**Kick-off: portable transistor radio with record player**

Young buyers want one thing to carry to a friend's room: a radio on the way and a record player when they get there. We need a battery transistor radio with a three-speed record player built in. Plan for 50,000 a year.

**Listening**
- Medium wave, 550 to 1,500 kHz, and long wave, 160 to 255 kHz. One thumb must be able to set stations 9 kHz apart.
- At least 0.5 W into the loudspeaker on fresh cells.

**Records**
- Sizes 17, 25 and 30 cm, with 7.24 mm and 38.2 mm holes.
- 33⅓, 45 and 78 rpm, each within 2%. The speed can be changed with a 30 cm record in place.
- Stylus force no more than 8 gf.
- The motor stops by itself after the music. On an LP that means between stylus radius 60 and 53 mm; 45 and 78 rpm records play further in.
- The set may lie unused for months and must not thump when it next plays.

**Carrying**
- Shut, and measured over everything that sticks out, no more than 310 mm wide, 220 mm high and 115 mm deep.
- No more than 2 kg with cells.
- Whatever it is carried by must stand a 45 N pull.
- Everything needed to play any of these records travels in the set, and nothing swings loose.

**Power**
- R14 cells, 26.2 mm in diameter and 48.6 to 50 mm long. The user changes them with nothing more than a coin.

**Surroundings**
- Rooms and dry weather outdoors. Dust must be kept out when it is shut; rain need not be.
- It stands upright as a radio. Records are played on a table.

Processes, suppliers and the way it all works are open.

**Design reasoning**

**What the brief forces**

A 30 cm record cannot lie inside a case 220 mm high, so it must overhang. The heaviest load is the 45 N carrying pull, more than twice the weight allowed. The drive's load is small: 0.08 N of stylus force × 0.3 friction × 146 mm = 3.5 Nmm.

**A record wider than its box**

1. *Receiver in the lid, deck in the base.* The spindle stands 66 mm right of centre, so a 30 cm record leaves only a strip of deck about 47 mm wide uncovered at the left. A 100 mm loudspeaker does not fit there. It goes in the lid with both boards and the aerial.
2. *The lid lifts off.* Swung flat open, it would face the loudspeaker to the table, and its front reaches 59 mm from a seam only 43 mm above that table. So it slides off two hinge pins and stands on its own rib feet, on a 250 mm cable. The pins point up when the set stands, so the lid's weight keeps it on them.
3. *Cells beside the platter.* Stacked under the motor, they would add 26 mm to a depth of 103 mm and break the 115 mm limit. They lie at the left, in three rows of two.

**Seventy-two to one under a small platter**

4. *Rim drive.* A governed 2,400 rpm motor must come down 72 times for 33⅓ rpm. A rubber-tyred idler between a stepped brass pulley and the platter's inner rim (radius 57 mm) does this in one stage. The steps are 114 × rpm / 2,400: 1.58, 2.14 and 3.71 mm across. The idler's own size cancels. A belt would have to bend round a 0.8 mm radius and be moved between steps under the platter.
5. *Grip.* A 0.3 mm wire spring pulls the idler into the wedge with 0.053 N/mm × 11.8 mm = 0.63 N, which puts about 0.53 N on the pulley. At 0.5 friction that gives 0.27 N × 57 mm = 15 Nmm, four times the stylus drag.
6. *Two links on ground pins.* They let the idler find both pulley and rim. The 1 mm tread runs on a 3.1 mm flat, so it may stray 1.05 mm either way. Pins of 3.95 mm in reamed 4 mm bores let it stray 0.05 × (67/18.5 + 49/8.9 + 21/11.5) = 0.55 mm.
7. *Motor on three rubber grommets*, to keep its vibration from the stylus.

**Changing speed from outside the record**

8. *Knob 174 mm from the spindle*, clear of the 150 mm record edge. A steel link turns a nylon cam, whose ramp sets the idler's height in 3.5 mm steps against a lift spring.
9. *The ramp slopes all the way between notches.* On a flat stretch the knob could rest between speeds. A drum on the same cam holds the idler off the pulley between speeds.
10. *An off position* holds the tyre about 1 mm clear of the pulley, whose thin steps would dent it in storage. The tyre still rests lightly on the wide rim.

**An arm that reaches beyond the case**

11. *Arm, 192 mm from pivot to stylus*, in ABS on an acetal post. It sweeps stylus radii from 207 to 40 mm. A balance spring takes about 2.6 gf off the stylus.
12. *The post turns a trip cam*, which opens the motor's switch. An eccentric under the speed knob shifts the switch, so the faster records play further in.
13. *Stowage.* A spring clip holds the arm, and the adaptor for 38.2 mm holes sits on a rubber peg.

**Power, sound and tuning**

14. *Six cells, 9 V.* Half a watt into 8 ohm needs √(2 × 0.5 × 8) = 2.8 V peak, or 5.7 V of swing. Four cells give 6 V when fresh, which leaves the output transistors almost nothing.
15. *Sprung phosphor-bronze fingers* are to take up the cells' length. Moulded stops keep a sliding row from overbending them, and a resettable fuse guards the supply.
16. *A 63:14 gear pair* between thumb wheel and tuning capacitor. Half a turn of the pointer takes 141 mm of thumb travel, so 9 kHz of medium wave averages about 1.3 mm. With the 20 mm wheel straight on the shaft it would be 0.3 mm.

**Carrying it**

17. *ABS handle in notches at the seam.* A heel behind the base wall takes the pull, and a screwed eye holds each leg in place.
18. *Two 0.5 mm spring-steel catches* snap behind lugs on the base. A 2.5 mm lip locates the lid and is meant to keep dust out.

**Making 50,000 a year**

- Polystyrene mouldings: lid, base, deck, inner cover, grille panel, dial. They need even walls, draft and cored bosses, with slides for side holes.
- ABS mouldings: handle, door, platter, arm, knob, adaptor.
- Nylon and acetal mouldings: gears, links, cams, arm post. Critical bores are reamed.
- Idler tyre: compression moulded onto its hub, parted off the tread.
- Selector lever: zinc die casting, chromed.
- Strip parts: blanked and formed; holes stay away from bends.
- Mat, cloth, gasket: die-cut. Springs: coiled wire. Boards: etched, drilled and soldered.
- Spindle: turned, journal and platter seat in one chucking. Pulley: turned, body and bore first, then the steps from a collet on the body. Pins: cold headed; the link pins and post are also ground.
- Bought: motor, loudspeaker, cartridge, aerial, capacitor, controls, switches, panel bush, screws, rivets.

**Putting it together**

1. Solder the controls to the tuner board.
2. Rivet hinges and catches to the lid. Add cloth, grille panel (heat-staked) and trim, then loudspeaker, boards and aerial.
3. Fit wheels, dial and selector lever; wire the boards, with the cable, and close the inner cover.
4. On the deck: bush, motor, link post, lift spring, links, switch lever, speed link, knob and cam.
5. Add idler, platter and circlip; then arm post, trip cam, switches and arm.
6. Rivet hinges and contacts to the base. Lay in the handle, solder the cells' leads and the cable under the deck, then screw it down.
7. Fit cells, door and feet; hang the lid.

**Against the brief**

- Size: met, within 310 × 220 × 115 mm at about 277 × 199 × 103 mm over hinges, catches, handle, selector lever and rubber feet.
- Mass: met by estimate, 1.5 of 2 kg with cells.
- 45 N pull: to be tested. With free ends the grip would see 45 × 230 / 4 / 50 mm³ = 52 MPa, above what ABS bears. Built-in legs roughly halve that. It will flex by more than 10 mm. How firmly the notches hold the legs, and the stress at their 1 mm inner corners, must be worked out first; the grip may have to be thicker.
- Bands: to be tested at alignment. 9 kHz setting: to be tested; 1.3 mm of thumb travel on average, but less where the capacitor crowds the stations.
- 0.5 W: to be tested; estimate 0.6 W.
- Record sizes and holes: met. The spindle is 7.15 mm for 7.24, the adaptor 38.0 mm at its widest for 38.2. The cable tray starts 158 mm from the spindle, beyond a 30 cm record.
- Speeds: to be tested. The diameters are within 0.3%; turning error (0.6% per 0.01 mm at 33⅓), governor and slip come on top.
- Speed change under a 30 cm record: met; the knob's nose stays 159 mm from the spindle, the record ends at 150.
- Stylus force: to be tested; estimate 6 gf.
- Motor stop: to be tested; estimate 57 mm on an LP, 52 at 45 and 46 at 78 rpm.
- No thump after storage: not met. Nothing makes the user turn the knob to off, and a set put away at a speed will get a dented tyre; before release, the lid must be made to shut only at off. A stop under the inner cover could meet the knob's nose at every speed. But the nose is then only 40 to 45 mm from the hinge and the catches 270 mm, so a hand there would press on it with six to seven times its own force. A stop and a knob that bear this have to be worked out. With the knob at off the tyre is clear of the pulley, but it still rests on the rim, which is to be tested.
- Everything aboard: met; the adaptor has its peg, the cartridge two styli.
- Nothing loose: clip and peg to be tested by shaking.
- Cells changed with a coin: met, through the door's 15 × 3 mm slot.
- Cell lengths: not shown. The fingers are drawn just touching two 50 mm cells; two of 48.6 mm are 2.8 mm shorter. A free form that leans further in, its force and its stress must be worked out.
- Dust: not met. The 4.5 mm badge hole, which nothing fills, the 0.75 mm gaps round the dial's hubs and the door's coin slot all let dust in and must be closed or sealed. Lip and cloth are to be tested.
- Upright: met by estimate; the weight lies near the middle of rib feet 79 mm deep.

Open points: the lid has no stay and falls open if let go on its pins; it needs one before release. The arm's clip lies under the record, so the arm must first go to its outer rest, with its head beyond the case. Records will sound thin below about 200 Hz. The buyer has yet to be asked about both. Sharp inside corners in the large mouldings remain to be settled with the toolmaker. The model still has these corners, and its lid still shuts with the knob at any speed.

design.py (build123d, millimetres) builds the pieces and their assembly, and ends with product, the parts list, where each made piece names the folder of its shop programs. Its other words: bodies: what moves as one, the first standing still; joins: how the copies of a body hold; joints: a tree, each at 0 in the pose drawn; stops: copies that meet at the end of a range; loops: pins that close a linkage; couples: gears, screws, belts and cables; followers: pushed along until they touch; springs: their two ends; cables: drawn only; order: each copy with the way it comes from, and how far; show: about six seconds of the product at work; along: threaded on before the wire is fixed; bends: pressed aside as the other moves; limbs: a latch, tab or flap that bends as part of its piece; yearly: how many are made in a year; spec: the ratings, loads, sizes and flows of such a product; turn: leaves its place by turning; tolerances: datums, sizes and fits that matter, by piece. Part 1 of 3:

FILE: design.py
"""Portable transistor radio with a three-speed record player under its lid.

Sizes are given as the set lies on its back: x to the right, y toward the handle, z out of the lid, the seam at z = 0.
"""
from math import acos, asin, atan2, cos, degrees, dist, hypot, pi, radians, sin, tan

from build123d import *


def polar(r, angle, about=(0, 0)):
    return (about[0] + r * cos(radians(angle)), about[1] + r * sin(radians(angle)))


# Case
HALF_W, HALF_H, ARCH, CORNER = 134, 81, 3, 4
WALL, PLATE, DRAFT = 2.2, 2, 1.5
LID_SIDE, LID_FRONT, BASE_BACK = 42, 47, -41
FLAT_X, FLAT_Y = 123.5, (-68.5, 53)
FOOT_X, LID_FOOT, BASE_FOOT, FLOOR = 114.5, 41, -38, -83
LIP_H, LIP_T = 2.5, 1
LID_IN, BASE_IN = LID_FRONT - PLATE, BASE_BACK + WALL
BOSS_D, PILOT_D, CLEAR_D, CUP_D, CUP_FLOOR = 6.4, 2.3, 3.2, 10, 1.6  # for ST2.9 tapping screws
RIVET_D, RIVET_HOLE, RIVET_EDGE = 2, 2.2, 4
RIB, WASHER_T = 0.9, 0.8
PADS = [(x, y) for x in (-108, 108) for y in (-56, 56)]  # rubber feet on the back

# Handle
HANDLE_X, HANDLE_T, HANDLE_W, HANDLE_END, HANDLE_TOP = 117, 4.2, 20, 107.5, 116
HANDLE_Z = -0.3 - HANDLE_W / 2
HANDLE_R = (HANDLE_X ** 2 + (HANDLE_TOP - HANDLE_END) ** 2) / (2 * (HANDLE_TOP - HANDLE_END))
GROOVES, GROOVE_PITCH, GROOVE_R, GROOVE_DEPTH = 6, 2.8, 4, 0.1
HANDLE_FOOT, EYE_T, HEEL_X, HEEL_Y = HALF_H - ARCH - WALL + 0.3, 4, (106, 128), 72.5

# Hinges on the left side and catches on the right
FITTING_Y = (-50, 50)
LEAF_T, LEAF_L, LEAF_W, HINGE_PIN, HINGE_SEAT, COLLAR_D, COLLAR_T = 0.8, 16, 16, 2.5, 2.65, 4, 0.8
LEAF_LEGS = [(LEAF_L, 280), (0.85, 0)]
KNUCKLE_R = HINGE_PIN / 2 + 0.05
HINGE_X = -HALF_W - KNUCKLE_R - LEAF_T
LEAF_RELIEF = -KNUCKLE_R - LEAF_T - 0.5
LEAF_RIVETS = [(-11, -4), (-11, 4)]
CATCH_T, CATCH_W, CATCH_R, CATCH_START, CATCH_ROOT, CATCH_OPEN = 0.5, 14, 2, -20, -12, 6
CATCH_LEGS = [(27.5, 35), (6, 0)]
CATCH_RIVETS = [(-15, -3.5), (-15, 3.5)]
LUG_W, LUG_L, LUG_H, LUG_PLAY, CATCH_TIP_R = 6, 4.5, 1.5, 0.4, 3

# Grille panel
PANEL_X, PANEL_Y, PANEL_FRONT, FRAME = 122, (-67.5, 48.5), 51, 1.2
GRILLE_RIGHT, GRILLE_TOP, GRILLE_FLOOR = 60, 37.8, 48.5
SLATS, SLAT_PITCH, SLAT_W, SLAT_FIRST = 53, 3.4, 2, -119
OPEN_LEFT, OPEN_BOTTOM, CROSS_RIBS, CROSS_W = -34.5, -57, (-28.5, 9.5), 3
BADGE_RIGHT, BADGE_HOLE, BADGE_HOLE_D, BADGE_DEPTH = -64, (-117, 43.2), 4.5, 1.3
TRIM_T, TRIM_Z, TRIM_GAP, TRIM_R = 0.5, 50.2, 0.15, 0.4
PEGS = [(-108, 43), (0, 43), (112, 43), (-112, -62), (0, -63), (112, -62)]
PEG_D, PEG_HEAD_D, PEG_HEAD_H = 3, 5, 1.2
CLOTH_T, CLOTH_SIZE = 0.5, 98

# Dial and controls
DIAL_AT, DIAL_X, DIAL_HALF_H, DIAL_Z, DIAL_T = (88, -29), (60.5, 122.5), 26.5, 57, 1
HOUSING_RIGHT, HOUSING_WALL = 121.2, 1.4
WINDOW, CENTRE = (35.5, 33, 4), (29.5, 26.5, 1.5)
TICKS = [(-22, 0, 5.5, 0.8), (25, 0, 12, 0.8), (-21.5, 14, 2.5, 0.8), (-5, 20, 1, 2.2), (10.5, 20, 1, 2.2)]
STATION_DOT = (25, -20.5)
DIAL_HOOK_W, DIAL_HOOK_T, DIAL_BARB = 6, 1, 0.55
POINTER_ANGLE, POINTER_Z, POINTER_T = 144, 53.5, 3
MODULE, POINTER_TEETH, PINION_TEETH = 0.75, 63, 14
THUMB_D, THUMB_Z, THUMB_T, THUMB_WAY, THUMB_NOTCHES, AXLE_D = 20, 50.6, 2.4, 26, 24, 4
TUNING_AT, VOLUME_AT = (polar(MODULE * (POINTER_TEETH + PINION_TEETH) / 2, way, DIAL_AT) for way in (THUMB_WAY, -THUMB_WAY))
SELECTOR_AT, SELECTOR_STEP, HUB_D, HUB_TOP = (87, 5.5), 30, 9, 56.5
BLADE_Z, BLADE_T = 52, 2
BLADE = [(-7, BLADE_Z), (13, BLADE_Z), (13, 53.5), (5.5, 59.5), (-7, 59.5)]
SHAFT_D, SHAFT_FLAT, SOCKET_Z = 6, 1.5, 45.5  # 6 mm control shafts, 4.5 over the flat
SELECTOR_END, TUNER_END, VOLUME_END = 54.5, 54.4, 51.8
SET_SCREW_D, SET_SCREW_L, SET_SCREW_Z = 2.5, 3, 53.1

# Receiver
SPEAKER_AT, SPEAKER_D, SPEAKER_RIM, SPEAKER_DEPTH, SOUND_D = (13, -9.5), 100, 5, 27, 92
GASKET_T, GASKET_FITTED = 1.5, 1
CLAMP_Z = LID_IN - GASKET_FITTED - SPEAKER_RIM
SPEAKER_SCREWS = [polar(SPEAKER_D / 2 + 3.3, 45 + 90 * k, SPEAKER_AT) for k in range(4)]
TUNER_AT, AMPLIFIER_AT, BOARD_SIZE, BOARD_T, BOARD_TOP = (95, -9), (-80, -9), (66, 96), 1.6, 29
BOARD_Z = BOARD_TOP - BOARD_T
BOARD_HOLES = [(x, y) for x in (-27, 27) for y in (-43, 43)]
CANS = [(-25, -22), (10.5, -17), (13, 3), (13, 28)]  # oscillator coil and three IF transformers
TRIMMERS, TRIM_HOLE = [(DIAL_AT[0] - TUNER_AT[0] + x, DIAL_AT[1] - TUNER_AT[1]) for x in (-5, 5)], 3
LW_TRIMMER = (-26.5, 6)
BOARD_BOSSES = [(cx + x, cy + y) for cx, cy in (AMPLIFIER_AT, TUNER_AT) for x, y in BOARD_HOLES]
COVER_SCREWS, BOARD_SCREWS = BOARD_BOSSES[:2] + BOARD_BOSSES[6:], BOARD_BOSSES[2:6]
ROD_D, ROD_L, ROD_AT, CRADLE_X, COIL_X = 10, 140, (30, -67, 33), (-30, 90), (-25, 30)
COVER_Z, COVER_X, COVER_TOP, COVER_WALL_Z, COVER_CABLE = 14, 129.5, 43.5, 39.5, (-110, -6)
BUSHING_D, BUSHING_BORE, CABLE_D = 10, 4, 4.4
PAD_PITCH, BASE_PADS, LINK_PADS, AERIAL_PADS, SPEAKER_PADS = 4.2, (-19, 43), (6, 43), (-18, -43), (22, 0)  # first wire pad of each row, on its board

# Battery box for six IEC R14 cells
CELL_D, CELL_L, CELL_PITCH, CELL_Z = 26.2, 50, 26.4, -26.1
BOX_AT, BOX_L, BOX_W, BOX_ROOF, DOOR_T, DOOR_LAP = (-66, -26), 112, 80.4, -12.8, 1.6, 1
ROOF_TOP = BOX_ROOF + PLATE
HOOK_Y, HOOK_W, HOOK_T, HOOK_Z, BARB = (-CELL_PITCH / 2, CELL_PITCH / 2), 8, 1.4, -27, 0.8
DOOR_RIB_H, CELL_STOP_Y, CELL_PLAY, CELL_PIP = 6.4, 7.2, 0.4, 1.5
CONTACT_T, CONTACT_R, FINGER_W, FOOT_L, LEAN, CONTACT_RIVET = 0.4, 0.8, 10, 9, 12, 7
CONTACT_LEGS = [(FOOT_L + 5, -90 - LEAN), (14.2, 62), (5.6, 0)]  # foot with a springy neck, finger, lead-in
FUSE_X, FUSE_W, FUSE_T = (-18, 2), 5, 0.8
END_CONTACTS, BRIDGE_CONTACTS = [(1, CELL_PITCH), (-1, -CELL_PITCH)], [(-1, CELL_PITCH / 2), (1, -CELL_PITCH / 2)]

# Deck and platter
DECK_TOP, WELL_TOP, DECK_SEAT, DECK_BOSS_Z = -6, -11, -17.8, -14
DECK_UNDER, WELL_UNDER = DECK_TOP - PLATE, WELL_TOP - PLATE
DECK_CABLE, TURRET_D, TURRET_TOP, WIRE_Z = (-110, -28), 17, -1, -9.4
TRAY_X, TRAY_Y, TRAY_TOP = (-128, -92), (-69, 2), COVER_Z - 2  # holds the coiled cable, clear of a 30 cm record
HANDLE_SCREWS, DECK_SCREWS = [(-124, 66), (124, 66)], [(-124, 22.5), (4, -68), (123, -68), (-45, 70.5)]
DECK_RIBS = [((-78, 73.5), 90), ((32, 74), 90), ((80, 73.5), 90), ((-110, -72.5), 270), ((-55, -73.5), 270), ((-127.5, -20), 180), ((127.5, 30), 0)]
PLATTER_AT, RIM_R, PLATTER_TOP, SKIRT_Z, PLATTER_HUB_Z, MAT_T, MAT_HOLE = (66, -12), 57, 5, -9.5, -5.4, 1.5, 12
WELL_R = RIM_R + PLATE + 2
SPINDLE_D, SPINDLE_TOP, SPINDLE_NOSE, SPINDLE_END, JOURNAL_D = 7.15, 12.5, 2, -23.5, 5.95  # for the 7.24 hole of IEC 60098 records
BUSH_D, BUSH_SEAT, BUSH_END, THRUST_T = 10, -9, -21, 1.6
ADAPTOR_AT, ADAPTOR_Z, ADAPTOR_D, ADAPTOR_H = (-65, -25), DECK_TOP + 2, 38, 5  # for the 38.2 hole of IEC 60098 records
PEG_STEM, PEG_GRIP, PEG_H = 4.8, 7.6, 4

# Rim drive
MOTOR_RPM, SPEEDS, STEP_H, STEP_CONE, IDLER_Z = 2400, (100 / 3, 45, 78), 3.5, 0.4, -0.5
STEP_D = [round(2 * RIM_R * rpm / MOTOR_RPM, 2) for rpm in SPEEDS]
IDLER_R, IDLER_WAY, WEDGE = 21, 150, 115
TYRE_SEAT, TYRE_T, TREAD, IDLER_TOP = 35, 2.4, 1, -0.9
IDLER_AT = polar(RIM_R - IDLER_R, IDLER_WAY, PLATTER_AT)
MOTOR_AT = polar(IDLER_R + STEP_D[0] / 2, IDLER_WAY + WEDGE, IDLER_AT)
MOTOR_D, MOTOR_L, MOTOR_Z, MOTOR_SHAFT, MOTOR_SHAFT_END, PULLEY_D, PULLEY_Z = 30, 22, -16, 2.3, -8.5, 5, -13.8
MOTOR_HOLES = [polar(8.5, way) for way in (25, 145, 265)]  # the motor's face: three M2.5 on a circle of 17
MOUNT_T, MOUNT_BORE, MOUNT_HOLE, EAR_WAYS = 1.5, 7.5, 2.9, (0, 170, 265)
MOUNT_CORNERS = [polar(27, EAR_WAYS[0]), polar(16, EAR_WAYS[1] / 2), *(polar(27, way) for way in EAR_WAYS[1:])]
MOUNT_RADII = (6.3, 4, 4, 4)  # the first ear is blunt, to float clear of the bush nut's corners
MOTOR_EARS = [polar(19, way) for way in EAR_WAYS]
GROMMETS = [(MOTOR_AT[0] + x, MOTOR_AT[1] + y) for x, y in MOTOR_EARS]
GROMMET_D, GROMMET_LIP, SLEEVE_D, SLEEVE_L = 5.5, 1.5, 3.5, 5
KNEE_AT, POST_AT = polar(28, IDLER_WAY, IDLER_AT), polar(46, IDLER_WAY + WEDGE - 180, IDLER_AT)
PIN_D, PIN_JOURNAL, PIN_GROOVE, PIN_HEAD, POST_TOP = 4, 3.95, 3.2, 1.2, -1  # ground pins in reamed bores
LINK_T, LINK_W, IDLER_LINK_Z, LIFT_LINK_Z, SLEEVE_Z, GUIDE_Z, IDLER_SEAT = 3, 7.6, -19, -22.1, -28, (-28.5, -10), -12.5
IDLER_PIN, KNEE_PIN, LINK_POST = (19.6, IDLER_SEAT - IDLER_LINK_Z), (13.5, LINK_T), (36, POST_TOP - DECK_UNDER)  # length, seat
LINK_WAY = degrees(atan2(KNEE_AT[1] - POST_AT[1], KNEE_AT[0] - POST_AT[0]))
LINK_SWING, LINK_STOP_R, LINK_STOP_T, LINK_STOP_L = 1, 32, 1.7, 4  # the lift link turns so far off the rim, to its stop
PULL_WAY, PULL_START, PULL_END = 200, 8, 37
PULL_Z = IDLER_LINK_Z + LINK_T / 2

# Speed cam, and the knob that turns it by a link from outside a 30 cm record
CAM_AT, CAM_STEP, CAM_Z, CAM_SHAFT, CAM_BEARING = polar(30.5, 180, POST_AT), 30, -34, 7.5, (-18, -2)
POSITIONS = [CAM_STEP * k for k in (0, 1, 2, 2.5)]  # 33, 45, 78, off
RAMP_R, CREST, NOSE_Z, NOSE_R, NOSE_L = 21.5, 1.6, -24.3, 1.5, 10
NOSE_AT = polar(RAMP_R, 0, CAM_AT)
DRUM_R, DRUM_TOP, TAIL_REACH, TAIL_WAY, TAIL_R = 17, -14.2, 16.4, 227, 1.5
SCALLOP, SCALLOP_FLOOR, SCALLOP_LIPS = 4, -1, (-15, 11)  # depth, and degrees from the tail: room on the side that the loaded link leans to
KNOB_AT, KNOB_D, KNOB_SEAT, KNOB_END, KNOB_TOP, KNOB_FLAT, KNOB_WAY, KNOB_NOSE, STOP_D = (-104, 24), 20, 1, 6, 9, 2.8, -55, 14, 4.4
ROD_WAY = degrees(atan2(CAM_AT[1] - KNOB_AT[1], CAM_AT[0] - KNOB_AT[0]))
CRANK_R, CRANK_WAY, CRANK_Z, CRANK_PIN_TOP = 17, ROD_WAY + 90 - POSITIONS[-1] / 2, -10.4, DECK_UNDER - 0.4
CRANK_PIN = polar(CRANK_R, CRANK_WAY)
SPEED_LINK_L, SPEED_LINK_W, SPEED_LINK_T, SPEED_LINK_HOLE = dist(KNOB_AT, CAM_AT), 8, 1.2, PIN_D + 0.2

# Pickup arm
PIVOT_AT, PIVOT_Z, PIVOT_SEAT, PIVOT_D, PIVOT_FLAT, PIVOT_END, LIFT_PIN, LIFT_HOLE = (-104, 54), 15.5, 5, 8, 2.7, -20, 2, 2.03
ARM_L, ARM_W, ARM_TAIL, ARM_LOW, ARM_HIGH, ARM_WALL = 160, 11, 12, -3, 4, 1.5
HEAD_L, HEAD_W, HEAD_BEND, CARTRIDGE_PITCH, CARTRIDGE_BACK = 35, 21, 27, 12.7, 9.5  # half-inch cartridge fixing
PARK_WAY, PARK_DIP, SWING, LIFT = 5.5, 5, (-10, 45), 14
ARM_CABLE = polar(17, -3, PIVOT_AT)
BALANCE_X, CLIP_X, SEAT_X, REST_X, REST_W, REST_NOTCH = 8, 153, 144, 25, 3, 2.5
CLIP_T, CLIP_R, CLIP_W, BEAD = 0.3, 1.2, 5, 0.45
CLIP_LEGS = [(4.8, 90), (8.7, 30), (0.35, -75), (1.5, 0)]

# Motor switches. An eccentric under the knob shifts the first, so that it opens with the stylus at radius 57, 52 or 46,
# between the music and the locked groove at each speed. The parked arm holds the second open
TRIP_R, TRIP_RISE, TRIP_SECTOR, TRIP_VALLEY, TRIP_RAMP, TRIP_STOP_R = 24, 2.8, (216, 330), (241.5, 273.7), 7.5, 22
TRIP_Z = DECK_BOSS_Z - 0.2 - PLATE
TRIP_SEAT, TRIP_GRIP = PIVOT_D - 0.5, 0.1  # the cam is pressed on the post's flat, so that the arm's stops cannot turn it
FEELER_R, FEELER_L = 1.5, 26
FEELER_AT = polar(TRIP_R + FEELER_R + 0.05, 270, PIVOT_AT)
SWITCH_AT = (FEELER_AT[0] + FEELER_L, FEELER_AT[1] - 1.3)
SWITCH_SCREWS, SWITCH_T = [(3.5, 0), (11.5, 0)], 3  # play in its holes sets the feeler at assembly
SWITCH_Z = TRIP_Z + (PLATE - SWITCH_T) / 2
ECCENTRIC, ECCENTRIC_D = polar(1.3, 180 - CAM_STEP), 10.5
ECCENTRIC_AT = (KNOB_AT[0] + ECCENTRIC[0], KNOB_AT[1] + ECCENTRIC[1])
LEVER_AT, STUD_D, STUD_Z = (SWITCH_AT[0] + FEELER_L, SWITCH_AT[1]), 6, -13.1
PARK_SWITCH_WAY, PARK_SWITCH_Z = -50, -14.5

# Coil springs: wire, outer diameter, active coils, free length, fitted length
LIFT_SPRING = (0.6, 9, 6, 28, DECK_UNDER - LIFT_LINK_Z - LINK_T)
PULL_SPRING = (0.3, 4, 30, 16, PULL_END - PULL_START - 1.2)
BALANCE_SPRING = (0.25, 4, 8, 15.5, 8.1)  # leaves 6 g on the stylus


# Features that many pieces share

def post(spots, d, z0, z1, taper=1, mode=Mode.ADD):
    """Round posts from z0 to z1, d across at z1 and wider toward z0."""
    root = d + 2 * abs(z1 - z0) * tan(radians(taper))
    for x, y in spots:
        with Locations(Plane((x, y, (z0 + z1) / 2), x_dir=(1, 0, 0), z_dir=(0, 0, z1 - z0))):
            Cone(root / 2, d / 2, abs(z1 - z0), mode=mode) if taper else Cylinder(d / 2, abs(z1 - z0), mode=mode)


def bore(spots, d, z0, z1, taper=0):
    post(spots, d, z0, z1, taper, Mode.SUBTRACT)


def prism(plan, z0, z1, taper=0, mode=Mode.ADD):
    """A plan extruded from z0 to z1, with walls that lean in toward z1."""
    with BuildPart(mode=Mode.PRIVATE) as body:
        extrude(Pos(0, 0, z0) * plan, z1 - z0, dir=(0, 0, 1))
        if taper:
            draft([f for f in body.faces() if abs(f.normal_at().Z) < 0.01], Plane((0, 0, z0), z_dir=(0, 0, z1 - z0)), taper)
    add(body.part, mode=mode)


def block(xs, ys, z0, z1, taper=1, r=0, mode=Mode.ADD):
    with BuildSketch(mode=Mode.PRIVATE) as plan:
        with Locations((sum(xs) / 2, sum(ys) / 2)):
            size = abs(xs[1] - xs[0]), abs(ys[1] - ys[0])
            RectangleRounded(*size, r) if r else Rectangle(*size)
    prism(plan.sketch, z0, z1, taper, mode)


def pocket(xs, ys, z0, z1, taper=1, r=0):
    block(xs, ys, z0, z1, taper, r, Mode.SUBTRACT)


def span(middle, size):
    return (middle - size / 2, middle + size / 2)


def bar(a, b, w, z0, z1, taper=0, mode=Mode.ADD):
    """A round-ended bar from point a to point b."""
    with BuildSketch(mode=Mode.PRIVATE) as plan:
        SlotCenterPoint(((a[0] + b[0]) / 2, (a[1] + b[1]) / 2), b, w)
    prism(plan.sketch, z0, z1, taper, mode)


def pilot(spots, mouth, end):
    """Cored holes for tapping screws."""
    bore(spots, PILOT_D + 0.05 - 2 * abs(end - mouth) * tan(radians(0.55)), mouth, end, 0.55)


def flatted(d, flat, z0, z1, taper=0.55, mode=Mode.ADD):
    """A shaft or socket on the z axis, with a flat toward +x; its sizes hold at z0."""
    with BuildSketch(mode=Mode.PRIVATE) as plan:
        Circle(d / 2)
        split(bisect_by=Plane.YZ.offset(flat), keep=Keep.BOTTOM)
    prism(plan.sketch, z0, z1, taper, mode)


def turned(profile, mode=Mode.ADD):
    """A profile of (radius, z) revolved about the z axis."""
    with BuildSketch(Plane.XZ, mode=Mode.PRIVATE) as side:
        with BuildLine():
            Polyline(profile, close=True)
        make_face()
    revolve(side.sketch, Axis.Z, mode=mode)


def screw_cups(spots, z0, z1):
    """Wells that reach from a plate's outer face at z0 to a screw seat at z1."""
    floor = z1 + (CUP_FLOOR if z0 > z1 else -CUP_FLOOR)
    post(spots, CUP_D, z0, z1)
    bore(spots, CUP_D - 2 * CUP_FLOOR, z0, floor, 1)
    bore(spots, CLEAR_D, floor, z1)


def turret(spot, d, top):
    """A hollow boss that rises from the deck."""
    post([spot], d, DECK_TOP, top)
    bore([spot], d - 2 * PLATE, DECK_UNDER, top - PLATE, 1)


def side_holes(spots, side):
    """Rivet holes at (y, z) through the right (1) or left (-1) wall."""
    with BuildSketch(Plane.YZ.offset(side * (HALF_W - 4)), mode=Mode.PRIVATE) as holes:
        with Locations(spots):
            Circle(RIVET_HOLE / 2)
    extrude(holes.sketch, side * 5, mode=Mode.SUBTRACT)


def outline(inset, half_w=HALF_W, ys=(-HALF_H, HALF_H), arch=ARCH, r=CORNER):
    """The case seen from the front: straight sides, arched top and bottom."""
    x, low, high = half_w - inset, ys[0] + arch + inset, ys[1] - arch - inset
    with BuildSketch(mode=Mode.PRIVATE) as section:
        with BuildLine():
            Line((x, low), (x, high))
            ThreePointArc((x, high), (0, high + arch), (-x, high))
            Line((-x, high), (-x, low))
            ThreePointArc((-x, low), (0, low - arch), (x, low))
        make_face()
        fillet(section.vertices(), max(r - inset, 2))
    return section.sketch


def strip(legs, t, r):
    """Side view of a bent strip that starts at the origin along +x; legs are (flat length, bend after it)."""
    with BuildSketch(Plane.XZ, mode=Mode.PRIVATE) as side:
        with BuildLine():
            ends = []
            for lift in (0, t):
                spot, way = (0, lift), 0
                for flat, bend in legs:
                    spot = PolarLine(spot, flat, way) @ 1
                    if bend:
                        spot = JernArc(spot, polar(1, way), r + (t - lift if bend > 0 else lift), bend) @ 1
                        way += bend
                ends.append(spot)
            Line((0, 0), (0, t))
            Line(*ends)
        make_face()
    return side.sketch

def gear(teeth, z0, z1):
    """Involute spur teeth of 20 degrees, one of them on +x, with 0.2 of backlash in the pair."""
    pitch = MODULE * teeth / 2
    base, root, tip = pitch * cos(radians(20)), pitch - 1.25 * MODULE, pitch + MODULE
    involute = lambda r: tan(acos(base / r)) - acos(base / r)
    half = lambda r: degrees((pi / 2 * MODULE - 0.1) / (2 * pitch) + involute(pitch) - involute(max(r, base)))
    with BuildSketch(mode=Mode.PRIVATE) as tooth:
        with BuildLine():
            flanks = [ThreePointArc(*[polar(r, side * half(r)) for r in (root - 0.1, pitch, tip)]) for side in (1, -1)]
            Line(flanks[0] @ 0, flanks[1] @ 0)
            Line(flanks[0] @ 1, flanks[1] @ 1)
        make_face()
    with BuildSketch(Plane.XY.offset(z0), mode=Mode.PRIVATE) as plan:
        Circle(root)
        with PolarLocations(0, teeth):
            add(tooth.sketch)
    extrude(plan.sketch, z1 - z0)


# Case

LID_HINGE_HOLES = [(y + v, -u) for y in FITTING_Y for u, v in LEAF_RIVETS]
BASE_HINGE_HOLES = [(y, -z) for y, z in LID_HINGE_HOLES]
CATCH_HOLES = [(y + v, -u) for y in FITTING_Y for u, v in CATCH_RIVETS]


def lid_form(inset):
    """The bevelled body of the lid, or the room inside it."""
    flat = Pos(0, 0, LID_FRONT - inset * PLATE / WALL) * outline(0, FLAT_X - inset / 3, FLAT_Y, 0.2, 2)
    with BuildPart(mode=Mode.PRIVATE) as form:
        prism(outline(inset), 0, LID_SIDE - 0.75 * inset, DRAFT)
        shoulder = form.faces().sort_by(Axis.Z)[-1]
        loft([shoulder, flat.face()], ruled=True)
        if not inset:
            fillet(form.edges().filter_by_position(Axis.Z, LID_SIDE - 0.1, LID_SIDE + 0.1), 1.2)
    return form.part


def base_form(inset):
    """The body of the base, or the room inside it."""
    with BuildPart(mode=Mode.PRIVATE) as form:
        prism(outline(inset), 0, BASE_BACK + inset, DRAFT)
        fillet(form.edges().group_by(Axis.Z)[0], max(2.5 - inset, 0.6))
    return form.part


def feet(length):
    """Two ribs under a shell, from the seam to that z."""
    with BuildSketch(mode=Mode.PRIVATE) as ribs:
        with Locations((-FOOT_X, FLOOR), (FOOT_X, FLOOR)):
            Trapezoid(2.6, -HALF_H + ARCH + 0.6 - FLOOR, 96, align=(Align.CENTER, Align.MIN))
    prism(ribs.sketch, 0, length)


def make_lid():
    with BuildPart(mode=Mode.PRIVATE) as room:
        add(lid_form(WALL))
        for x in CRADLE_X:  # cradles of the aerial rod
            pocket(span(x, 1.8), span(ROD_AT[1], ROD_D + 5), LID_FRONT, ROD_AT[2] - 2.5, 0.6)
        with BuildSketch(Plane.YZ.offset(ROD_AT[0])):
            with Locations((ROD_AT[1], ROD_AT[2] - 5)):
                SlotCenterToCenter(10, ROD_D + 0.1, 90)
        extrude(amount=ROD_L / 2, both=True)
    with BuildPart() as lid:
        add(lid_form(0))
        feet(LID_FOOT)
        add(room.part, mode=Mode.SUBTRACT)
        prism(outline(LIP_T), 0, LIP_H + 0.3, 0, Mode.SUBTRACT)  # rebate for the base's lip
        # speaker opening, cloth recess and bosses
        pocket(span(SPEAKER_AT[0], CLOTH_SIZE + 0.6), span(SPEAKER_AT[1], CLOTH_SIZE + 0.6), LID_FRONT, LID_FRONT - CLOTH_T, 0)
        post(SPEAKER_SCREWS, BOSS_D - 0.4, LID_IN, CLAMP_Z)
        post(BOARD_BOSSES, BOSS_D, LID_IN, BOARD_TOP)
        post([TUNING_AT], AXLE_D + 3.4, LID_IN, LID_IN - 4)
        bore([SPEAKER_AT], SOUND_D, LID_IN, LID_FRONT)
        pilot(SPEAKER_SCREWS, CLAMP_Z, LID_FRONT)
        pilot(BOARD_BOSSES, BOARD_TOP, LID_IN)
        bore([TUNING_AT], AXLE_D + 0.2, LID_IN - 4, LID_FRONT)
        bore([DIAL_AT, VOLUME_AT, SELECTOR_AT], HUB_D + 1.5, LID_IN, LID_FRONT)
        bore(PEGS, PEG_D + 0.2, LID_IN, LID_FRONT)
        bore([BADGE_HOLE], BADGE_HOLE_D + 1, LID_IN, LID_FRONT)
        side_holes(LID_HINGE_HOLES, -1)
        side_holes(CATCH_HOLES, 1)
    return lid.part


def box_form(grow):
    """The battery box's room, grown on all sides."""
    with BuildPart(mode=Mode.PRIVATE) as form:
        block(span(BOX_AT[0], BOX_L + 2 * grow), span(BOX_AT[1], BOX_W + 2 * grow), BASE_BACK, BOX_ROOF + grow, 1, 1.5 + grow)
    return form.part


def door_slots(mode):
    """Slots in the box's ends for the door's hooks (left) and tongues (right)."""
    for side, z in ((-1, HOOK_Z), (1, BASE_IN)):
        for y in HOOK_Y:
            block(span(BOX_AT[0] + side * (BOX_L / 2 + 1.5), 6), span(BOX_AT[1] + y, HOOK_W + 1.4), ROOF_TOP, z, 1, 0, mode)


def handle_notches(mode):
    for side in (-1, 1):
        block(span(side * (HANDLE_X - HANDLE_T / 2), HANDLE_T + 0.9), (HALF_H - 8, HALF_H + 1), LIP_H, HANDLE_Z - HANDLE_W / 2, 1, 0, mode)


def contact_place(side, y):
    """Where a contact lies on the box's roof, so that its finger's crest meets the cells' end."""
    crest = strip(CONTACT_LEGS, CONTACT_T, CONTACT_R).edges().filter_by(GeomType.CIRCLE).group_by(Axis.Z)
    reach = min(e.bounding_box().min.X for group in crest[:2] for e in group)
    return Pos(BOX_AT[0] + side * (CELL_L - reach), BOX_AT[1] + y, ROOF_TOP) * Rot(0, 0, 90 - 90 * side)


def contact_rivets(fingers):
    return [(FOOT_L / 2, side * abs((fingers - 1) * CELL_PITCH / 2 - CONTACT_RIVET)) for side in (-1, 1)]


def contact_half_width(fingers):
    return max(contact_rivets(fingers)[1][1] + RIVET_EDGE, (fingers - 1) * CELL_PITCH / 2 + FINGER_W / 2 + 2)


PLUS_TAG, MINUS_TAG = (tuple((contact_place(*place) * Pos(FOOT_L / 2, 0)).position)[:2] for place in END_CONTACTS)
ROOF_RIVETS = [(contact_place(*at) * Pos(spot)).position for fingers, places in ((1, END_CONTACTS), (2, BRIDGE_CONTACTS)) for at in places for spot in contact_rivets(fingers)]


def make_base():
    handle_seat = DECK_SEAT - EYE_T
    ties = [(spot, way, DECK_SEAT - 0.5) for spot, way in zip(DECK_SCREWS, (180, 270, 0, 90))]
    ties += [(spot, way, handle_seat - 0.5) for spot in HANDLE_SCREWS for way in (90, 180 * (spot[0] < 0))]
    with BuildPart(mode=Mode.PRIVATE) as ribs:  # they tie the bosses to the walls and carry the deck's edge
        for spot, way, top in ties + [(spot, way, DECK_UNDER) for spot, way in DECK_RIBS]:
            bar(spot, polar(15, way, spot), RIB + 2 * (top - BASE_IN) * tan(radians(0.55)), BASE_IN, top, 0.55)
        add(base_form(WALL / 2), mode=Mode.INTERSECT)
    with BuildPart() as base:
        add(base_form(0))
        feet(BASE_FOOT)
        add(base_form(WALL), mode=Mode.SUBTRACT)
        prism(outline(WALL - LIP_T), 0, LIP_H)  # lip
        prism(outline(WALL), 0, LIP_H, 0, Mode.SUBTRACT)
        handle_notches(Mode.SUBTRACT)
        for y in FITTING_Y:  # lugs for the catches
            block((HALF_W - 1, HALF_W + LUG_H), span(y, LUG_W), 0, -LUG_L)
        # bosses for the deck and the handle
        add(ribs.part)
        for spots, top in ((DECK_SCREWS, DECK_SEAT), (HANDLE_SCREWS, handle_seat)):
            post(spots, BOSS_D - 0.4, BASE_IN, top)
            pilot(spots, top, BASE_IN)
        # battery box
        add(box_form(PLATE))
        add(box_form(0), mode=Mode.SUBTRACT)
        pocket(span(BOX_AT[0], BOX_L + 2 * DOOR_LAP), span(BOX_AT[1], BOX_W + 2 * DOOR_LAP), BASE_BACK, BASE_BACK + DOOR_T, 0, 2.5)
        door_slots(Mode.SUBTRACT)
        for y in HOOK_Y:
            pocket(span(BOX_AT[0] + BOX_L / 2, 2 * DOOR_LAP), span(BOX_AT[1] + y, HOOK_W + 0.4), BASE_BACK, BASE_IN, 0)
        for side in (-1, 1):
            for row in (-1, 0, 1):
                y, plus = BOX_AT[1] + row * CELL_PITCH, (side > 0) == (row != 0)
                pocket(span(BOX_AT[0] + side * (CELL_L + 3), 4), span(y, FINGER_W + 1), ROOF_TOP, BOX_ROOF, 0)
                stop = [BOX_AT[0] + side * x for x in (CELL_L + CELL_PLAY - plus * CELL_PIP - 0.1, BOX_L / 2 + 0.5)]
                for rib in span(y, 2 * CELL_STOP_Y):  # end stops, which keep the cells from overbending a finger
                    block(stop, span(rib, 1.4), BOX_ROOF, CELL_Z - 3, 0.55)
            block(span(BOX_AT[0] + side * (CELL_L - 7.5), 14), span(BOX_AT[1] + side * 10.5, 1.2), ROOF_TOP, DECK_UNDER)  # wall between two contacts
        bore([(p.X, p.Y) for p in ROOF_RIVETS], RIVET_HOLE, ROOF_TOP, BOX_ROOF)
        side_holes(BASE_HINGE_HOLES, -1)
    return base.part


def make_handle():
    inner = HANDLE_X - HANDLE_T
    with BuildPart() as handle:
        with BuildSketch(mode=Mode.PRIVATE) as arch:
            with BuildLine():
                ThreePointArc((-HANDLE_X, HANDLE_END), (0, HANDLE_TOP), (HANDLE_X, HANDLE_END))
                ThreePointArc((-inner, HANDLE_END - 3.4), (0, HANDLE_TOP - 4), (inner, HANDLE_END - 3.4))
                for side in (-1, 1):
                    Polyline((side * HANDLE_X, HANDLE_END), (side * HANDLE_X, HANDLE_FOOT), (side * inner, HANDLE_FOOT), (side * inner, HANDLE_END - 3.4))
            make_face()
            fillet([v for v in arch.vertices() if v.Y > HANDLE_FOOT + 1], 1)
        for z in span(HANDLE_Z, HANDLE_W):
            prism(arch.sketch, HANDLE_Z, z, 0.6)
        faces = handle.faces().sort_by(Axis.Z)
        fillet(faces[0].edges() + faces[-1].edges(), 0.5)
        with BuildSketch(Plane.YZ):  # fine grooves along the grip
            for k in range(GROOVES):
                z = (k - (GROOVES - 1) / 2) * GROOVE_PITCH
                with Locations((HANDLE_TOP - abs(z) * tan(radians(0.6)) + GROOVE_R - GROOVE_DEPTH, HANDLE_Z + z)):
                    Circle(GROOVE_R)
        revolve(axis=Axis((0, HANDLE_TOP - HANDLE_R, 0), (0, 0, 1)), mode=Mode.SUBTRACT)
        for side, (x, y) in zip((-1, 1), HANDLE_SCREWS):  # inside the base: a heel that bears on the wall, and an eye
            leg, heel, under = span(side * (HANDLE_X - HANDLE_T / 2), HANDLE_T - 0.4), [side * u for u in HEEL_X], DECK_SEAT - EYE_T
            with BuildPart():
                block(heel, (HEEL_Y - 0.2, HALF_H), HANDLE_Z, under, 0.6)
                pocket((-HALF_W, HALF_W), (0, HEEL_Y), HANDLE_Z, DECK_SEAT, 0.6)
                add(base_form(WALL), mode=Mode.INTERSECT)
            block(leg, (HEEL_Y + 1, HANDLE_FOOT + 1), HANDLE_Z, HANDLE_Z - HANDLE_W / 2 + 0.5, 0.6)
            block(leg, (y - 4.5, HEEL_Y + 1), DECK_SEAT, HANDLE_Z, 0.6)
            block((side * (HANDLE_X - HANDLE_T - 1), heel[1] - side * 0.3), (y - 4.5, HEEL_Y + 1), DECK_SEAT, under, 0.6)
        bore(HANDLE_SCREWS, CLEAR_D, DECK_SEAT, DECK_SEAT - EYE_T)
    return handle.part


def make_battery_door():
    edge, wall = BOX_L / 2 + DOOR_LAP - 0.2, BOX_L / 2 - 0.4
    catch, tongue = HOOK_Z - BASE_BACK, WALL + 0.1
    with BuildPart() as door:
        block((-edge, edge), span(0, BOX_W + 2 * DOOR_LAP - 0.4), 0, DOOR_T, 0, 2.4)
        bar((5 - wall, -6), (5 - wall, 6), 3, 0, DOOR_T, mode=Mode.SUBTRACT)  # slot for a coin or a nail
        for y in HOOK_Y:
            pocket((-edge, -wall), span(y, HOOK_W + 2), 0, DOOR_T, 0)
            with BuildSketch(Plane.XZ.offset(-y)):
                Polygon((-wall, 0), (-wall + HOOK_T + 0.3, 0), (-wall + HOOK_T, catch + 3), (-wall + 0.3, catch + 3), (-wall - 0.2 - BARB, catch + 0.9), (-wall - 0.2 - BARB, catch + 0.6), (-wall - 0.15, catch - 0.1), align=None)
            extrude(amount=HOOK_W / 2, both=True)
            block((HOOK_T + 3 - wall, wall - 1), span(y, 1.2), DOOR_T, DOOR_T + DOOR_RIB_H, 0.6)  # rib between two rows of cells
            block((wall - 1.6, edge), span(y, HOOK_W - 0.4), DOOR_T, tongue + 1.5, 0)
            block((edge, edge + 2.2), span(y, HOOK_W - 0.4), tongue, tongue + 1.5, 0)
    return door.part


def make_contact(fingers):
    with BuildPart() as contact:
        side = strip(CONTACT_LEGS, CONTACT_T, CONTACT_R)
        for k in range(fingers):
            extrude(Pos(0, (k - (fingers - 1) / 2) * CELL_PITCH) * side, FINGER_W / 2, both=True)
        block((0, FOOT_L), span(0, 2 * contact_half_width(fingers)), 0, CONTACT_T, 0, 1)
        bore(contact_rivets(fingers), RIVET_HOLE, 0, CONTACT_T)
    return contact.part


def make_end_contact():
    return make_contact(1)


def make_bridge_contact():
    return make_contact(2)


def make_hinge_leaf():  # the pin lies along y
    under = -KNUCKLE_R - LEAF_T
    with BuildPart() as leaf:
        extrude(Pos(-LEAF_L, -COLLAR_T / 2, under) * strip(LEAF_LEGS, LEAF_T, KNUCKLE_R), (LEAF_W - COLLAR_T) / 2, dir=(0, -1, 0))
        block((-LEAF_L, LEAF_RELIEF), (-COLLAR_T / 2, LEAF_W / 2), under, -KNUCKLE_R, 0)
        fillet(leaf.edges().filter_by(Axis.Z).group_by(Axis.X)[0], 2)
        bore(LEAF_RIVETS, RIVET_HOLE, under, 0)
    return leaf.part


HINGE_PIN_PROFILE = [(0, -LEAF_W / 2), (HINGE_SEAT / 2 - 0.2, -LEAF_W / 2), (HINGE_SEAT / 2, 0.5 - LEAF_W / 2), (HINGE_SEAT / 2, -COLLAR_T / 2), (COLLAR_D / 2, -COLLAR_T / 2),
                     (COLLAR_D / 2, COLLAR_T / 2), (HINGE_PIN / 2, COLLAR_T / 2), (HINGE_PIN / 2, LEAF_W / 2 - 0.5), (0.75, LEAF_W / 2 + 1), (0, LEAF_W / 2 + 1)]


def make_hinge_pin():  # knurled below its collar, pointed above
    with BuildPart() as pin:
        turned(HINGE_PIN_PROFILE)
    return pin.part


CATCH_WINDOW = ((-2 * LUG_PLAY, LUG_L + LUG_PLAY), span(0, LUG_W + 3 * LUG_PLAY))


def make_catch():
    with BuildPart() as catch:
        extrude(Pos(CATCH_START, 0) * strip(CATCH_LEGS, CATCH_T, CATCH_R), CATCH_W / 2, both=True)
        fillet(catch.edges().filter_by(lambda edge: edge.length < 2 * CATCH_T).group_by(Axis.X)[-1], CATCH_TIP_R)
        pocket(*CATCH_WINDOW, 0, CATCH_T, 0, 0.3)
        bore(CATCH_RIVETS, RIVET_HOLE, 0, CATCH_T)
    return catch.part


# Front of the radio

TRIM_LEFT, TRIM_RIGHT, TRIM_TOP = GRILLE_RIGHT + FRAME, PANEL_X - FRAME, PANEL_Y[1] - FRAME
DIAL_Y = span(DIAL_AT[1], 2 * DIAL_HALF_H)
TRIM_CORNERS = [(BADGE_RIGHT + FRAME, GRILLE_TOP + FRAME), (TRIM_LEFT, GRILLE_TOP + FRAME), (TRIM_LEFT, DIAL_Y[1]), (TRIM_RIGHT, DIAL_Y[1]), (TRIM_RIGHT, TRIM_TOP), (BADGE_RIGHT + FRAME, TRIM_TOP)]
STRIP_CORNERS = [(TRIM_LEFT, PANEL_Y[0] + FRAME), (TRIM_RIGHT, PANEL_Y[0] + FRAME), (TRIM_RIGHT, DIAL_Y[0]), (TRIM_LEFT, DIAL_Y[0])]
HOUSING_X, HOUSING_Y = (DIAL_X[0] + HOUSING_WALL, HOUSING_RIGHT - HOUSING_WALL), span(DIAL_AT[1], 2 * (DIAL_HALF_H - HOUSING_WALL))


def make_grille_panel(staked=True):
    bottom = PANEL_Y[0] + FRAME
    with BuildPart() as panel:
        block((-PANEL_X, PANEL_X), PANEL_Y, LID_FRONT, PANEL_FRONT, 1, 1)
        fillet(panel.edges().group_by(Axis.Z)[-1], 0.5)
        pocket((-PANEL_X - 1, GRILLE_RIGHT), (bottom, GRILLE_TOP), PANEL_FRONT, GRILLE_FLOOR, 0)
        pocket((-PANEL_X + FRAME, BADGE_RIGHT), (GRILLE_TOP + FRAME, TRIM_TOP), PANEL_FRONT, PANEL_FRONT - BADGE_DEPTH, 0)
        with BuildSketch(Plane.XY.offset(TRIM_Z)):
            Polygon(TRIM_CORNERS, align=None)
            Polygon(STRIP_CORNERS, align=None)
        extrude(amount=1, mode=Mode.SUBTRACT)
        # dial housing
        block((DIAL_X[0], HOUSING_RIGHT), DIAL_Y, TRIM_Z, DIAL_Z, 0.6, 2)
        pocket(HOUSING_X, HOUSING_Y, DIAL_Z, GRILLE_FLOOR, 0.6, 1)
        for x, y in (TUNING_AT, VOLUME_AT):
            pocket((x, PANEL_X + 1), span(y, THUMB_D - 1), DIAL_Z, TRIM_Z, 1)
        # hollow behind the trim
        pocket((TRIM_LEFT + 0.4, TRIM_RIGHT - 0.4), (bottom + 0.4, TRIM_TOP - 0.4), LID_FRONT, GRILLE_FLOOR, 0)
        pocket((-PANEL_X + FRAME + 0.4, TRIM_LEFT + 1), (GRILLE_TOP + FRAME + 0.4, TRIM_TOP - 0.4), LID_FRONT, GRILLE_FLOOR, 0)
        # sound openings between the cross ribs, and the slats over them
        edges = [OPEN_BOTTOM, *span(CROSS_RIBS[0], CROSS_W), *span(CROSS_RIBS[1], CROSS_W), GRILLE_TOP]
        for ys in zip(edges[::2], edges[1::2]):
            pocket((OPEN_LEFT, GRILLE_RIGHT), ys, LID_FRONT, GRILLE_FLOOR, 0)
        with BuildSketch(Plane.XZ.offset(-GRILLE_TOP)) as slats:
            with Locations([(SLAT_FIRST + k * SLAT_PITCH, GRILLE_FLOOR) for k in range(SLATS)]):
                Trapezoid(SLAT_W, PANEL_FRONT - GRILLE_FLOOR - 0.2, 87, align=(Align.CENTER, Align.MIN))
            fillet(slats.vertices().group_by(Axis.Y)[-1], 0.3)
        extrude(amount=GRILLE_TOP - bottom)
        bore([BADGE_HOLE], BADGE_HOLE_D, LID_FRONT, PANEL_FRONT)
        bore([SELECTOR_AT], HUB_D + 0.5, LID_FRONT, PANEL_FRONT)
        # pegs that are heat-staked inside the lid
        post(PEGS, PEG_D, GRILLE_FLOOR, LID_IN, 0)
        if staked:
            post(PEGS, PEG_HEAD_D, LID_IN, LID_IN - PEG_HEAD_H, 0)
        else:
            post(PEGS, PEG_D, LID_IN, LID_IN - PEG_HEAD_H * (PEG_HEAD_D / PEG_D) ** 2, 0)
    return panel.part


def make_trim(corners, holes=()):
    with BuildPart() as trim:
        with BuildSketch() as plan:
            Polygon(corners, align=None)
            offset(amount=-TRIM_GAP, kind=Kind.INTERSECTION)
            fillet(plan.vertices(), TRIM_R)
        extrude(amount=TRIM_T)
        bore(holes, HUB_D + 0.5, 0, TRIM_T)
    return trim.part


def make_trim_plate():
    return make_trim(TRIM_CORNERS, [SELECTOR_AT])


def make_trim_strip():
    return make_trim(STRIP_CORNERS)


def make_dust_cloth():
    with BuildPart() as cloth:
        block(span(0, CLOTH_SIZE), span(0, CLOTH_SIZE), 0, CLOTH_T, 0, 2)
    return cloth.part


def make_speaker_gasket():
    with BuildPart() as gasket:
        post([(0, 0)], SPEAKER_D, 0, GASKET_T, 0)
        bore([(0, 0)], SOUND_D, 0, GASKET_T)
    return gasket.part


FACE_X = tuple(x - DIAL_AT[0] for x in DIAL_X)

DIAL_HOOK_Y, DIAL_LEDGE = DIAL_HALF_H - HOUSING_WALL - 0.2, GRILLE_FLOOR - DIAL_Z


def make_dial_scale():
    with BuildPart() as scale_plate:
        block(FACE_X, span(0, 2 * DIAL_HALF_H), 0, DIAL_T, 0, 1.5)
        pocket(span(0, WINDOW[0]), span(0, WINDOW[1]), 0, DIAL_T, 0, WINDOW[2])
        with BuildSketch(Plane.XY.offset(DIAL_T)):
            for x, y, w, h in TICKS:
                with Locations((x, y)):
                    Rectangle(w, h)
            with Locations(STATION_DOT):
                Circle(1)
        extrude(amount=-0.25, mode=Mode.SUBTRACT)
        # hooks in the housing's corners; a pick through the thumb slots frees them, to reach the wheels
        y, back, end = DIAL_HOOK_Y, DIAL_HOOK_Y - DIAL_HOOK_T, DIAL_LEDGE - 1.3
        for x, side in [(x - DIAL_AT[0], side) for x in (HOUSING_X[0] + 0.6, HOUSING_X[1] - 0.6 - DIAL_HOOK_W) for side in (-1, 1)]:
            hook = [(back - 0.15, 0), (y, 0), (y, DIAL_LEDGE - 0.05), (y + DIAL_BARB, DIAL_LEDGE - 0.05), (y + DIAL_BARB, DIAL_LEDGE - 0.25), (y - 0.1, end), (back, end)]
            with BuildSketch(Plane.YZ.offset(x)):
                Polygon([(side * u, z) for u, z in hook][::-side], align=None)
            extrude(amount=DIAL_HOOK_W, dir=(1, 0, 0))
    return scale_plate.part


def make_dial_glass():
    with BuildPart() as glass:
        block(FACE_X, span(0, 2 * DIAL_HALF_H), 0, DIAL_T, 0, 1.5)
        fillet(glass.edges().group_by(Axis.Z)[-1], 0.6)
        # a ridge in the ring window locates scale and centre
        block(span(0, WINDOW[0] - 0.2), span(0, WINDOW[1] - 0.2), 0, -0.5, 0, WINDOW[2])
        pocket(span(0, CENTRE[0] + 0.2), span(0, CENTRE[1] + 0.2), 0, -0.5, 0, CENTRE[2])
    return glass.part


def make_dial_centre():
    with BuildPart() as centre:
        block(span(0, CENTRE[0]), span(0, CENTRE[1]), 0, DIAL_T, 0, CENTRE[2])
    return centre.part


def shaft_socket(top, play=-0.09, taper=0.55):
    """The seat of a control shaft, with that play at its floor."""
    flatted(SHAFT_D + play, SHAFT_FLAT + play / 2, top, SOCKET_Z, -taper, Mode.SUBTRACT)


def make_pointer_wheel():
    with BuildPart() as wheel:
        gear(POINTER_TEETH, POINTER_Z, POINTER_Z + POINTER_T)
        post([(0, 0)], HUB_D, POINTER_Z, SOCKET_Z)
        shaft_socket(TUNER_END)
        pocket(span(0, MODULE * (POINTER_TEETH - 4)), span(0, 1.3), POINTER_Z + POINTER_T, POINTER_Z + POINTER_T - 0.6, 0)  # the pointer's line
    return wheel.part


def thumb_disc():
    with BuildSketch(Plane.XY.offset(THUMB_Z), mode=Mode.PRIVATE) as plan:
        Circle(THUMB_D / 2)
        with PolarLocations(THUMB_D / 2 + 0.2, THUMB_NOTCHES, 180 / THUMB_NOTCHES):
            Circle(0.7, mode=Mode.SUBTRACT)
    extrude(plan.sketch, THUMB_T)


def make_tuning_wheel():
    with BuildPart() as wheel:
        thumb_disc()
        gear(PINION_TEETH, THUMB_Z + THUMB_T, DIAL_Z - 0.3)
        post([(0, 0)], 7, THUMB_Z, LID_FRONT + 0.1)
        post([(0, 0)], AXLE_D, LID_FRONT + 0.1, LID_IN - 4, 0)
        bore([(0, 0)], 4, DIAL_Z, LID_FRONT + 2, 1)
    return wheel.part


def make_volume_wheel():
    with BuildPart() as wheel:
        thumb_disc()
        post([(0, 0)], HUB_D, THUMB_Z, SOCKET_Z)
        shaft_socket(VOLUME_END)
    return wheel.part


def make_selector_lever(tapped=True):
    with BuildPart() as lever:
        block((BLADE[0][0], BLADE[1][0]), span(0, BLADE_T), BLADE_Z, BLADE[-1][1], 2, 0.6)
        with BuildSketch(Plane.XZ) as side:
            Polygon(BLADE, align=None)
            fillet(side.vertices().group_by(Axis.Y)[-1], 1)
        extrude(amount=BLADE_T, both=True, mode=Mode.INTERSECT)
        with BuildSketch(Plane.XZ) as hub:
            Polygon((0, SOCKET_Z), (HUB_D / 2 - 0.15, SOCKET_Z), (HUB_D / 2, BLADE_Z), (HUB_D / 2 - 0.15, HUB_TOP), (0, HUB_TOP), align=None)
            fillet(hub.vertices().group_by(Axis.Y)[-1].sort_by(Axis.X)[-1], 1)
        revolve(axis=Axis.Z)
        with Locations(Rot(0, 0, -90)):
            shaft_socket(SELECTOR_END, 0.08, 1)
        if tapped:
            with BuildSketch(Plane.XZ):  # thread of the set screw
                with Locations((0, SET_SCREW_Z)):
                    Circle(SET_SCREW_D / 2)
            extrude(amount=HUB_D, mode=Mode.SUBTRACT)
    return lever.part


def make_board(trim_holes=()):
    with BuildPart() as board:
        block(span(0, BOARD_SIZE[0]), span(0, BOARD_SIZE[1]), 0, BOARD_T, 0)
        bore(BOARD_HOLES, CLEAR_D, 0, BOARD_T)
        bore(trim_holes, TRIM_HOLE, 0, BOARD_T)
    return board.part


def make_tuner_board():  # cores and trimmers are set through holes from the solder side
    return make_board(CANS + TRIMMERS + [LW_TRIMMER])


def make_amplifier_board():
    return make_board()


def make_inner_cover():
    with BuildPart() as cover:
        prism(outline(WALL + 1), COVER_Z, COVER_Z + PLATE)
        block((-COVER_X, COVER_X), (-HALF_H, COVER_TOP), COVER_Z, COVER_Z + PLATE, 0, 0, Mode.INTERSECT)
        block((-COVER_X, COVER_X), (COVER_TOP - PLATE, COVER_TOP), COVER_Z + PLATE, COVER_WALL_Z, 0.7)
        screw_cups(COVER_SCREWS, COVER_Z, BOARD_Z)
        bore([COVER_CABLE], BUSHING_D, COVER_Z, COVER_Z + PLATE)
        with BuildSketch(Plane.XY.offset(COVER_Z)):  # vents behind the speaker
            with Locations(SPEAKER_AT), GridLocations(6, 44, 11, 2):
                SlotOverall(30, 2.4, 90)
        extrude(amount=PLATE, mode=Mode.SUBTRACT)
    return cover.part


# Record deck

PULL_HOOK = Pos(polar(PULL_END, PULL_WAY, IDLER_AT)) * Rot(0, 0, PULL_WAY)
TOE_Z, TOE_W, TOE_WINDOW = PULL_Z - 2, 2.2, (0.9, 3.5)
ELBOW = (ARM_L, 0)
STYLUS = polar(HEAD_L, -HEAD_BEND, ELBOW)
HEAD = Pos(STYLUS) * Rot(0, 0, -HEAD_BEND)
PARKED = Pos(*PIVOT_AT, PIVOT_Z) * Rot(0, 0, PARK_WAY) * Rot(0, PARK_DIP, 0)


def head(x, y):
    """A point of the arm's head, from the stylus."""
    return tuple((HEAD * Pos(x, y)).position)[:2]


def parked(spot):
    """Where a point of the arm's lower edge lies when the arm is in its clip."""
    return tuple((PARKED * Pos(*spot, ARM_LOW)).position)


CLIP_PLACE = Pos(parked((CLIP_X, 0))[:2]) * Rot(0, 0, PARK_WAY + 90)
CLIP_WELL = (ARM_W + 3.4, CLIP_W + 2)
PARK_STUD = parked(head(-2, HEAD_W / 2 + 3.5))
PARK_SWITCH_AT = polar(FEELER_L, PARK_SWITCH_WAY, PARK_STUD)
PARK_SCREWS = [polar(x, PARK_SWITCH_WAY, PARK_SWITCH_AT) for x, _ in SWITCH_SCREWS]
TRIP_SCREWS = [(SWITCH_AT[0] + x, SWITCH_AT[1]) for x, _ in SWITCH_SCREWS]
